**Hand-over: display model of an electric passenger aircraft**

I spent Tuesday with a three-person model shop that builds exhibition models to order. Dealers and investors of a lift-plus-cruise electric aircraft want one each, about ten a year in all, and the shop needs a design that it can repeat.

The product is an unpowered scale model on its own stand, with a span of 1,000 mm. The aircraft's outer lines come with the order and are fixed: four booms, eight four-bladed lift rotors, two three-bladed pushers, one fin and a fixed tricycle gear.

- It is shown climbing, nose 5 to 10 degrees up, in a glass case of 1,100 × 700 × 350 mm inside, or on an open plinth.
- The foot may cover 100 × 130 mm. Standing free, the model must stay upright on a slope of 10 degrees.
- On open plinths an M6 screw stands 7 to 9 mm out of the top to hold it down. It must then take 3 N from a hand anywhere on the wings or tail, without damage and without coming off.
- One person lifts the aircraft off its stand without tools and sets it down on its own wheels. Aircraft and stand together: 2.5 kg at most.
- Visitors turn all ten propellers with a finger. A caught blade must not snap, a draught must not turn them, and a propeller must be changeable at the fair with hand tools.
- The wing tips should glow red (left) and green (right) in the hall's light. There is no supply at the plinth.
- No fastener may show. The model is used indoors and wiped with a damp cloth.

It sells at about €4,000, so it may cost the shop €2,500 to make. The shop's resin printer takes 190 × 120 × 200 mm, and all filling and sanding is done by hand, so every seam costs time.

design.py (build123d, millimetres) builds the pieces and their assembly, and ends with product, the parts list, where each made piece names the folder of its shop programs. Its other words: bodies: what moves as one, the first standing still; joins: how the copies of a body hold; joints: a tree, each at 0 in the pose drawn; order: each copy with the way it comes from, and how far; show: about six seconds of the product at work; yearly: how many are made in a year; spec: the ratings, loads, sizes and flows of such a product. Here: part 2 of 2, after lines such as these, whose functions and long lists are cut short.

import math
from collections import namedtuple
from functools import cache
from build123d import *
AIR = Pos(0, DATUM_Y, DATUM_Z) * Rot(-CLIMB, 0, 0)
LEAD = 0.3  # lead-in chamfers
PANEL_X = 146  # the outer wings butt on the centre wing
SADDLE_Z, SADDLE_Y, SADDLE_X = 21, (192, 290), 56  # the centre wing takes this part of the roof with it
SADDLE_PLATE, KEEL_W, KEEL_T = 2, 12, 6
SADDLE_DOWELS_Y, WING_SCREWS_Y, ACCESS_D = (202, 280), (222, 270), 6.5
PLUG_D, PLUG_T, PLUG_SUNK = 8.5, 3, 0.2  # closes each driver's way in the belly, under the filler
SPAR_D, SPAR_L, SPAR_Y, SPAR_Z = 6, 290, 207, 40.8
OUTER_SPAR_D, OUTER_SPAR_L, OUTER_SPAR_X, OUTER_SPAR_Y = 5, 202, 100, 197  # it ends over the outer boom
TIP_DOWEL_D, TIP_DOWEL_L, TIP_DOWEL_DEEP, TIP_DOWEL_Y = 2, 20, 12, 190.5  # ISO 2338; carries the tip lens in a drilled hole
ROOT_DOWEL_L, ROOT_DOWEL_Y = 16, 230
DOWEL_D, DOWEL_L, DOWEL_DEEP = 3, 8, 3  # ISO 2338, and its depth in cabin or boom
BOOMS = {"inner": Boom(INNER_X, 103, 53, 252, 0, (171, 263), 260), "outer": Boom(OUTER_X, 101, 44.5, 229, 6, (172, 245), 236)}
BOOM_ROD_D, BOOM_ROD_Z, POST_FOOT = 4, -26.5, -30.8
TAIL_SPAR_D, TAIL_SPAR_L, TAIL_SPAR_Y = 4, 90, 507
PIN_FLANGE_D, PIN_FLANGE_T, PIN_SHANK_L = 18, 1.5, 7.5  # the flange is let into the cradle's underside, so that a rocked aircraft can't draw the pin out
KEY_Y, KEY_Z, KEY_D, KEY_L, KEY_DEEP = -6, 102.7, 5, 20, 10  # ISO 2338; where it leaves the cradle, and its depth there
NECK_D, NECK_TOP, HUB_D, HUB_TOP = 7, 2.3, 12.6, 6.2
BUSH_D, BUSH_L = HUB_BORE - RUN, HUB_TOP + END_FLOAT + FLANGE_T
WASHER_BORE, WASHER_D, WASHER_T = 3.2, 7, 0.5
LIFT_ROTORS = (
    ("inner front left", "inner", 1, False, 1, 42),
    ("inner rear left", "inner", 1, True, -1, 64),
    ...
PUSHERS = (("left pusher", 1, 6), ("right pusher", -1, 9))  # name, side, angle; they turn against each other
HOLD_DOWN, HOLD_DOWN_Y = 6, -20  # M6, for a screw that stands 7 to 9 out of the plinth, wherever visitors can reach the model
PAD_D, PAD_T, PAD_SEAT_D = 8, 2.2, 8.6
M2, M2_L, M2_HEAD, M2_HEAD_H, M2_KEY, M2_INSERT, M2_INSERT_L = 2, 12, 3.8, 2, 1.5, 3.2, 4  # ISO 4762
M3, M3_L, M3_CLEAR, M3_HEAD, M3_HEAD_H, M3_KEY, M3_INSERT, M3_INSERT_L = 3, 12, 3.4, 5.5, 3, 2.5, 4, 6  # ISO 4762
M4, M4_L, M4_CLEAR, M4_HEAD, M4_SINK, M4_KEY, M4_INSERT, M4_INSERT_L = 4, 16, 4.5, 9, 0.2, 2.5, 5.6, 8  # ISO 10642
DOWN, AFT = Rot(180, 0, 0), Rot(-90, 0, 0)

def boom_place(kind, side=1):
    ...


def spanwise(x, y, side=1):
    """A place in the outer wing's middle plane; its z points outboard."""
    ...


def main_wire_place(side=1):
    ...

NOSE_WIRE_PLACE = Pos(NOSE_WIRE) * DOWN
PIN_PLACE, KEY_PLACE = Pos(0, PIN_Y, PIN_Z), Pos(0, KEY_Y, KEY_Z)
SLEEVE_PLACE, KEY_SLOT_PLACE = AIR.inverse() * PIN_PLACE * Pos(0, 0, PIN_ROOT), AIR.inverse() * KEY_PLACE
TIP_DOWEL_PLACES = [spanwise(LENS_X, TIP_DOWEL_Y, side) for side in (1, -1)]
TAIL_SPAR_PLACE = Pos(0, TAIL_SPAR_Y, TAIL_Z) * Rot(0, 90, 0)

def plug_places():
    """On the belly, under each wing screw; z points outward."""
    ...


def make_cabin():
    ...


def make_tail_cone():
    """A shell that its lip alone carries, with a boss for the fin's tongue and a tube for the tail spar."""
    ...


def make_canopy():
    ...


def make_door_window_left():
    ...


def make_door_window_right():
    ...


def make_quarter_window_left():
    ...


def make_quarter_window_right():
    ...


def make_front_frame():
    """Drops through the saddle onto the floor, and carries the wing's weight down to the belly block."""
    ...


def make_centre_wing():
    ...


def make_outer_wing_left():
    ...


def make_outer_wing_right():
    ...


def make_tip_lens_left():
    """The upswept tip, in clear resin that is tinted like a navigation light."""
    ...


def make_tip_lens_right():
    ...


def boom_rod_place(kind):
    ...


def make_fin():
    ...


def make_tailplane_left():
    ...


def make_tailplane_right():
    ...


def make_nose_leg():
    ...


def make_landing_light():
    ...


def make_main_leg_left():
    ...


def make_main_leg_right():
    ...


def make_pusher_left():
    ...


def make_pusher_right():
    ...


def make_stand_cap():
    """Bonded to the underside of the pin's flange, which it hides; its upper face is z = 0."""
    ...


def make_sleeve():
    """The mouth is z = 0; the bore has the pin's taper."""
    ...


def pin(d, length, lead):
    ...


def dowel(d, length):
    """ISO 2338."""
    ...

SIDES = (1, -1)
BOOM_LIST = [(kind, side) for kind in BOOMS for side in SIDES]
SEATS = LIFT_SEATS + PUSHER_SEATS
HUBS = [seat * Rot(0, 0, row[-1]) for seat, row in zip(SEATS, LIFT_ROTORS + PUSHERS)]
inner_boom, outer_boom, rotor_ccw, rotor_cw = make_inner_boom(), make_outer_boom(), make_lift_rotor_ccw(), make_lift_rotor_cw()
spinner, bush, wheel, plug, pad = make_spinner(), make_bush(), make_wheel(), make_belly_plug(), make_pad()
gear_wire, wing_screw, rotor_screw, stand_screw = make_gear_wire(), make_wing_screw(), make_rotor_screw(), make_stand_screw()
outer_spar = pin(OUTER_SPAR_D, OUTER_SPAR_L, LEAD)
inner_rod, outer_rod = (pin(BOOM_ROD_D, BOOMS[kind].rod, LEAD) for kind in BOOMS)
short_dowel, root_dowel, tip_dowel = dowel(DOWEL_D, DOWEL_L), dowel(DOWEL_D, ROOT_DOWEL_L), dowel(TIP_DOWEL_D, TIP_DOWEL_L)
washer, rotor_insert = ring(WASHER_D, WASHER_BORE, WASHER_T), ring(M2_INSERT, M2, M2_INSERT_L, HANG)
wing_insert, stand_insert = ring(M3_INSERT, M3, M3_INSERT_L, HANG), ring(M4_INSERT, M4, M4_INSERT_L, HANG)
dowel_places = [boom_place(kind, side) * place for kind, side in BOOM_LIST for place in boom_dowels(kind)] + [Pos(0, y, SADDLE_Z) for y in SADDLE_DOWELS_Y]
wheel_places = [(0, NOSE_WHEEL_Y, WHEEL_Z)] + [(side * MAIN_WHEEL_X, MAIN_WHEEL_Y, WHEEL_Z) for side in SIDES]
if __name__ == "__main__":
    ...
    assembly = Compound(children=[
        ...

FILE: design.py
        PIN_PLACE * Pos(0, 0, -PIN_SHANK_L - PIN_FLANGE_T) * make_stand_cap(),  # Stand cap-1
        KEY_PLACE * Pos(0, 0, -KEY_DEEP) * dowel(KEY_D, KEY_L),  # Stand dowel-1
        AIR * make_cabin(),  # Cabin-1
        AIR * make_tail_cone(),  # Tail cone-1
        AIR * make_canopy(),  # Canopy-1
        AIR * make_door_window_left(),  # Door window left-1
        AIR * make_door_window_right(),  # Door window right-1
        AIR * make_quarter_window_left(),  # Quarter window left-1
        AIR * make_quarter_window_right(),  # Quarter window right-1
        AIR * make_front_frame(),  # Front frame-1
        AIR * SLEEVE_PLACE * make_sleeve(),  # Sleeve-1
        *[AIR * place * Pos(0, 0, -PLUG_SUNK) * plug for place in plug_places()],  # Belly plug
        AIR * make_centre_wing(),  # Centre wing-1
        AIR * make_outer_wing_left(),  # Outer wing left-1
        AIR * make_outer_wing_right(),  # Outer wing right-1
        AIR * make_tip_lens_left(),  # Tip lens left-1
        AIR * make_tip_lens_right(),  # Tip lens right-1
        AIR * Pos(-SPAR_L / 2, SPAR_Y, SPAR_Z) * Rot(0, 90, 0) * pin(SPAR_D, SPAR_L, LEAD),  # Main spar-1
        *[AIR * spanwise(OUTER_SPAR_X, OUTER_SPAR_Y, side) * outer_spar for side in SIDES],  # Outer spar
        *[AIR * place * Pos(0, 0, -TIP_DOWEL_DEEP) * tip_dowel for place in TIP_DOWEL_PLACES],  # Tip dowel
        *[AIR * spanwise(PANEL_X, ROOT_DOWEL_Y, side) * Pos(0, 0, -ROOT_DOWEL_L / 2) * root_dowel for side in SIDES],  # Root dowel
        *[AIR * Pos(0, y, SADDLE_Z) * DOWN * wing_insert for y in WING_SCREWS_Y],  # Wing insert
        *[AIR * Pos(0, y, SADDLE_Z - KEEL_T) * DOWN * wing_screw for y in WING_SCREWS_Y],  # Wing screw
        *[AIR * boom_place("inner", side) * inner_boom for side in SIDES],  # Inner boom
        *[AIR * boom_place("outer", side) * outer_boom for side in SIDES],  # Outer boom
        *[AIR * boom_place("inner", side) * boom_rod_place("inner") * inner_rod for side in SIDES],  # Inner boom rod
        *[AIR * boom_place("outer", side) * boom_rod_place("outer") * outer_rod for side in SIDES],  # Outer boom rod
        *[AIR * place * Pos(0, 0, -DOWEL_DEEP) * short_dowel for place in dowel_places],  # Dowel
        AIR * make_fin(),  # Fin-1
        AIR * make_tailplane_left(),  # Tailplane left-1
        AIR * make_tailplane_right(),  # Tailplane right-1
        AIR * TAIL_SPAR_PLACE * Pos(0, 0, -TAIL_SPAR_L / 2) * pin(TAIL_SPAR_D, TAIL_SPAR_L, LEAD),  # Tail spar-1
        AIR * make_nose_leg(),  # Nose leg-1
        AIR * make_landing_light(),  # Landing light-1
        AIR * make_main_leg_left(),  # Main leg left-1
        AIR * make_main_leg_right(),  # Main leg right-1
        *[AIR * place * gear_wire for place in (NOSE_WIRE_PLACE, main_wire_place(1), main_wire_place(-1))],  # Gear wire
        *[AIR * Pos(place) * Rot(0, 90, 0) * wheel for place in wheel_places],  # Wheel
        *[seat * rotor_insert for seat in SEATS],  # Rotor insert
        *[seat * Pos(0, 0, BUSH_L) * bush for seat in SEATS],  # Bush
        *[seat * Pos(0, 0, BUSH_L) * rotor_screw for seat in SEATS],  # Rotor screw
        *[seat * washer for seat in SEATS],  # Thrust washer
        *[hub * rotor_ccw for hub, row in zip(HUBS, LIFT_ROTORS) if row[4] > 0],  # Lift rotor ccw
        *[hub * rotor_cw for hub, row in zip(HUBS, LIFT_ROTORS) if row[4] < 0],  # Lift rotor cw
        HUBS[-2] * make_pusher_left(),  # Pusher left-1
        HUBS[-1] * make_pusher_right(),  # Pusher right-1
        *[hub * Pos(0, 0, HUB_TOP) * spinner for hub in HUBS],  # Spinner
    ])


# ---------------------------------------------------------------- product

WHITE, BLACK, GREY = "#f2f3f5 paint", "#141416 paint", "#b4b6ba paint"
UP, AHEAD = list(AIR.z_axis.direction), list(-AIR.y_axis.direction)
BELOW, BEHIND = [-v for v in UP], [-v for v in AHEAD]
HANDS = {1: "left", -1: "right"}


def made(material, finish, *names):
    return {name: {"folder": name.lower().replace(" ", "_"), "material": material, "finish": finish} for name in names}


def carbon(d, length):
    grams = round(1.55e-3 * math.pi / 4 * d * d * length, 1)
    return {"bought": f"pultruded carbon fibre rod {d} x {length}", "material": "carbon fibre", "finish": "black plastic", "grams": grams}


def heat_set(d, pitch, hole, length):
    thread = {"male": False, "d": d, "pitch": pitch, "from": [0, 0, 0], "to": [0, 0, -length]}
    grams = round(8.5e-3 * math.pi / 4 * (hole * hole - d * d) * length, 2)
    return {"bought": f"brass heat-set insert M{d} x {length}, for a hole of {hole}", "material": "brass", "finish": "brass", "grams": grams, "threads": [thread]}


def copies(name, *numbers):
    return [f"{name}-{n}" for n in numbers]


def put(what, way=None, travel=40):
    step = {"put": [what] if isinstance(what, str) else what}
    return {**step, "from": way, "travel": travel} if way else step


def way_of(place, sign=1):
    return list((AIR * place).z_axis.direction * sign)


def glued(copy, *others):
    return [[copy, other, "glue"] for other in others]


# The copies that turn together on each of the ten axes
PROPELLERS = {}
for k, (name, *_, hand, _) in enumerate(LIFT_ROTORS):
    number = sum(row[4] == hand for row in LIFT_ROTORS[: k + 1])
    PROPELLERS[name] = [f"Lift rotor {'ccw' if hand > 0 else 'cw'}-{number}", f"Spinner-{k + 1}"]
for k, (name, side, _) in enumerate(PUSHERS):
    PROPELLERS[name] = [f"Pusher {HANDS[side]}-1", f"Spinner-{len(LIFT_ROTORS) + k + 1}"]

GLAZING = [f"{kind} window {hand}-1" for hand in HANDS.values() for kind in ("Door", "Quarter")]
joins = [
    # The inserts are melted in, and their knurls stand 0.3 over the hole; they are drawn smooth, at the hole's size
    *[[host, insert, "press"] for host, kind in (("Stand pylon-1", "Stand insert"), ("Centre wing-1", "Wing insert")) for insert in copies(kind, 1, 2)],
    *[["Stand pylon-1", copy, "press"] for copy in ("Stand pin-1", "Stand dowel-1")],
    *glued("Stand pin-1", "Stand cap-1"),
    *glued("Stand pylon-1", "Stand foot-1", *copies("Pad", 1, 2, 3, 4)),  # epoxy fills the gap round the core; the pads are self-adhesive
    ["Cabin-1", "Stand pylon-1", "rests"],
    *glued("Cabin-1", "Sleeve-1", *copies("Belly plug", 1, 2), "Front frame-1", "Tail cone-1", "Centre wing-1", "Canopy-1", *GLAZING),
    *glued("Cabin-1", "Nose leg-1", "Main leg left-1", "Main leg right-1", *copies("Gear wire", 1, 2, 3), *copies("Dowel", 9, 10)),
    *glued("Tail cone-1", "Fin-1", "Tail spar-1"),
    *glued("Centre wing-1", "Main spar-1", *copies("Dowel", 9, 10)),
    *glued("Nose leg-1", "Gear wire-1", "Wheel-1", "Landing light-1"),
]
wing_steps, boom_steps, tail_steps, gear_steps, rotor_steps = [], [], [], [], []
for n, (side, hand) in enumerate(HANDS.items(), 1):
    wing, lens, leg, tailplane = (f"{piece} {hand}-1" for piece in ("Outer wing", "Tip lens", "Main leg", "Tailplane"))
    outboard, down_the_leg = way_of(spanwise(0, 0, side)), way_of(main_wire_place(side))
    for inside in (f"Outer spar-{n}", f"Root dowel-{n}"):
        joins += glued(inside, "Centre wing-1", wing)
    joins += glued(wing, "Centre wing-1", lens) + glued(f"Tip dowel-{n}", wing, lens)
    joins += glued(tailplane, "Tail cone-1", "Tail spar-1") + glued(leg, f"Gear wire-{n + 1}", f"Wheel-{n + 1}")
    insert = f"Rotor insert-{len(LIFT_ROTORS) + n}"
    joins += [[tailplane, insert, "press"]]
    wing_steps += [put([f"Outer spar-{n}", f"Root dowel-{n}"], outboard, 60), put(wing, outboard, 200), put(f"Tip dowel-{n}", outboard, 20), put(lens, outboard, 20)]
    gear_steps += [put(f"Gear wire-{n + 1}", down_the_leg), put(leg, down_the_leg), put(f"Wheel-{n + 1}", BELOW, 20)]
    tail_steps += [{"group": f"tailplane {hand}", "steps": [put(tailplane), put(insert, BEHIND, 10)]}, put(f"@tailplane {hand}", [side, 0, 0], 50)]
for k, (kind, side) in enumerate(BOOM_LIST):
    shell, rod = (f"{kind.title()} {piece}-{k % 2 + 1}" for piece in ("boom", "boom rod"))
    wing = "Centre wing-1" if kind == "inner" else f"Outer wing {HANDS[side]}-1"
    inserts = [f"Rotor insert-{i + 1}" for i, row in enumerate(LIFT_ROTORS) if row[1:3] == (kind, side)]
    dowels, place = copies("Dowel", 2 * k + 1, 2 * k + 2), boom_place(kind, side)
    joins += glued(shell, wing, rod, *dowels) + glued(wing, *dowels) + [[shell, insert, "press"] for insert in inserts]
    boom_steps += [{"group": f"{kind} boom {HANDS[side]}", "steps": [put(shell), put(rod, BEHIND, 320), put(inserts + dowels, way_of(place), 20)]}, put(f"@{kind} boom {HANDS[side]}", way_of(place, -1))]
# Propeller and washer are slipped onto their bush and screwed on with it; to change one, its spinner is prised off
for n, ((name, (rotor, cap)), seat) in enumerate(zip(PROPELLERS.items(), SEATS), 1):
    outward, inward = (list(seat.z_axis.direction * sign) for sign in (1, -1))
    joins += glued(rotor, cap)
    rotor_steps += [
        {"group": f"{name} on its bush", "steps": [put(f"Bush-{n}"), put(rotor, inward, 20), put(f"Thrust washer-{n}", inward, 10)]},
        put(f"@{name} on its bush", outward, 20),
        put(f"Rotor screw-{n}", outward, 20),
        put(cap, outward, 20),
    ]


def spun(lift, cruise):
    """Turns of the lift rotors and of the pushers, each in its own sense."""
    return {**{row[0]: 360 * lift * row[4] for row in LIFT_ROTORS}, **{name: -360 * cruise * side for name, side, _ in PUSHERS}}


# The model has no motors, cables, boards or supply: its nacelles and pods are dummies, and its three lenses are unlit.
product = {
    "name": "EVTOL display model",
    "yearly": 10,
    "pieces": {
        **made("PA12", WHITE, "Cabin", "Tail cone", "Centre wing", "Outer wing left", "Outer wing right", "Inner boom", "Outer boom"),
        **made("PA12", WHITE, "Tailplane left", "Tailplane right"),  # nylon is lighter than resin, and takes the heat-set inserts
        **made("PA12", WHITE, "Main leg left", "Main leg right"),  # they take the knock when it is set down off its stand
        **made("resin", WHITE, "Fin", "Nose leg", "Belly plug"),
        **made("PA12", BLACK, "Lift rotor ccw", "Lift rotor cw", "Pusher left", "Pusher right"),  # nylon blades bend aside where resin would snap
        **made("resin", BLACK, "Spinner", "Wheel"),
        **made("resin", "#242427 plastic", "Canopy"),
        **made("resin", "#3d4a4d plastic", "Door window left", "Door window right", "Quarter window left", "Quarter window right"),
        **made("resin", "#8e1626 plastic", "Tip lens left"),
        **made("resin", "#4c9e2a plastic", "Tip lens right"),
        **made("resin", "#3f6082 plastic", "Landing light"),
        **made("resin", "light grey plastic", "Front frame"),
        **made("PA12", GREY, "Stand pylon"),
        **made("resin", GREY, "Stand cap"),
        **made("mild steel S235", GREY, "Stand foot"),
        **made("brass C360", "brass", "Bush", "Sleeve"),
        **made("stainless steel 304", "stainless steel", "Gear wire"),
        **made("stainless steel 303", "stainless steel", "Stand pin"),
        "Main spar": carbon(SPAR_D, SPAR_L),
        "Outer spar": carbon(OUTER_SPAR_D, OUTER_SPAR_L),
        "Inner boom rod": carbon(BOOM_ROD_D, BOOMS["inner"].rod),
        "Outer boom rod": carbon(BOOM_ROD_D, BOOMS["outer"].rod),
        "Tail spar": carbon(TAIL_SPAR_D, TAIL_SPAR_L),
        "Dowel": {"bought": f"ISO2338 {DOWEL_D}x{DOWEL_L}"},
        "Root dowel": {"bought": f"ISO2338 {DOWEL_D}x{ROOT_DOWEL_L}"},
        "Tip dowel": {"bought": f"ISO2338 {TIP_DOWEL_D}x{TIP_DOWEL_L}"},
        "Stand dowel": {"bought": f"ISO2338 {KEY_D}x{KEY_L}"},
        "Rotor screw": {"bought": f"ISO4762 M{M2}x{M2_L}"},
        "Rotor insert": heat_set(M2, 0.4, M2_INSERT, M2_INSERT_L),
        "Wing screw": {"bought": f"ISO4762 M{M3}x{M3_L}"},
        "Wing insert": {"bought": f"INSERT M{M3}x{M3_INSERT_L}"},
        "Stand screw": {"bought": f"ISO10642 M{M4}x{M4_L}"},
        "Stand insert": heat_set(M4, 0.7, M4_INSERT, M4_INSERT_L),
        "Pad": {"bought": f"FOOT {PAD_D}x{PAD_T}"},
        "Thrust washer": {"bought": f"ptfe washer M3, {WASHER_BORE} x {WASHER_D} x {WASHER_T}", "material": "ptfe", "finish": "white plastic", "grams": 0.033},
    },
    "bodies": {"airframe": ["Stand foot-1"], **PROPELLERS},
    "joins": joins,
    # Each propeller is captive between its washer and its bush's flange. Damping grease on the bushes stills them; it isn't drawn
    "joints": [
        {"name": name, "type": "hinge", "on": "airframe", "moves": name, "at": list(seat.position), "axis": list(seat.z_axis.direction)}
        for name, seat in zip(PROPELLERS, SEATS)
    ],
    # The airframe's seams are filled and it is sprayed as a whole before glazing, wheels and propellers go on; each piece lists its own paint
    "order": [
        put("Stand pylon-1"),
        {**put("Stand pin-1"), "path": [[0, 0, -35], [0, -45, 0]]},  # it stands on an anvil inside the C, and the cradle is pressed down over it
        {**put("Stand cap-1"), "path": [[0, 0, -20], [0, -45, 0]]},
        put("Stand dowel-1", [0, 0, 1], 15),
        put(copies("Stand insert", 1, 2), [0, 0, -1], 25),
        put("Stand foot-1", [0, 0, -1], 15),
        put(copies("Stand screw", 1, 2), [0, 0, -1], 20),
        put(copies("Pad", 1, 2, 3, 4), [0, 0, -1], 10),
        {"group": "aircraft", "steps": [
            put("Cabin-1"),
            put("Sleeve-1", [0, 0, -1], 25),
            put("Front frame-1", UP, 125),
            put("Tail cone-1", BEHIND, 20),
            put(copies("Dowel", 9, 10), UP),
            {"group": "wing", "steps": [put("Centre wing-1"), put(copies("Wing insert", 1, 2), BELOW, 15), put("Main spar-1", [1, 0, 0], 300), *wing_steps, *boom_steps]},
            put("@wing", UP),
            put(copies("Wing screw", 1, 2), BELOW, 110),
            *[put(f"Belly plug-{n}", way_of(place), 10) for n, place in enumerate(plug_places(), 1)],
            put("Tail spar-1", [1, 0, 0], 70),
            *tail_steps,
            put("Fin-1", UP, 25),
            put("Gear wire-1", BELOW),
            put("Nose leg-1", BELOW),
            put("Wheel-1", BELOW, 20),
            put("Landing light-1", AHEAD, 20),
            *gear_steps,
            put(GLAZING[:2], [1, 0, 0], 20),
            put(GLAZING[2:], [-1, 0, 0], 20),
            put("Canopy-1", AHEAD, 170),
        ]},
        put("@aircraft", [0, 0, 1], 30),
        *rotor_steps,
    ],
    "show": [
        {"move": spun(2, 0), "seconds": 2},
        {"move": spun(4, 2), "seconds": 2.5, "steady": True},
        {"move": spun(4, 4), "seconds": 1.5},
    ],
    "spec": {"size": [1000, None, None], "grams": 1700, "mates": [["Stand foot-1", f"M{HOLD_DOWN}"]]},
}
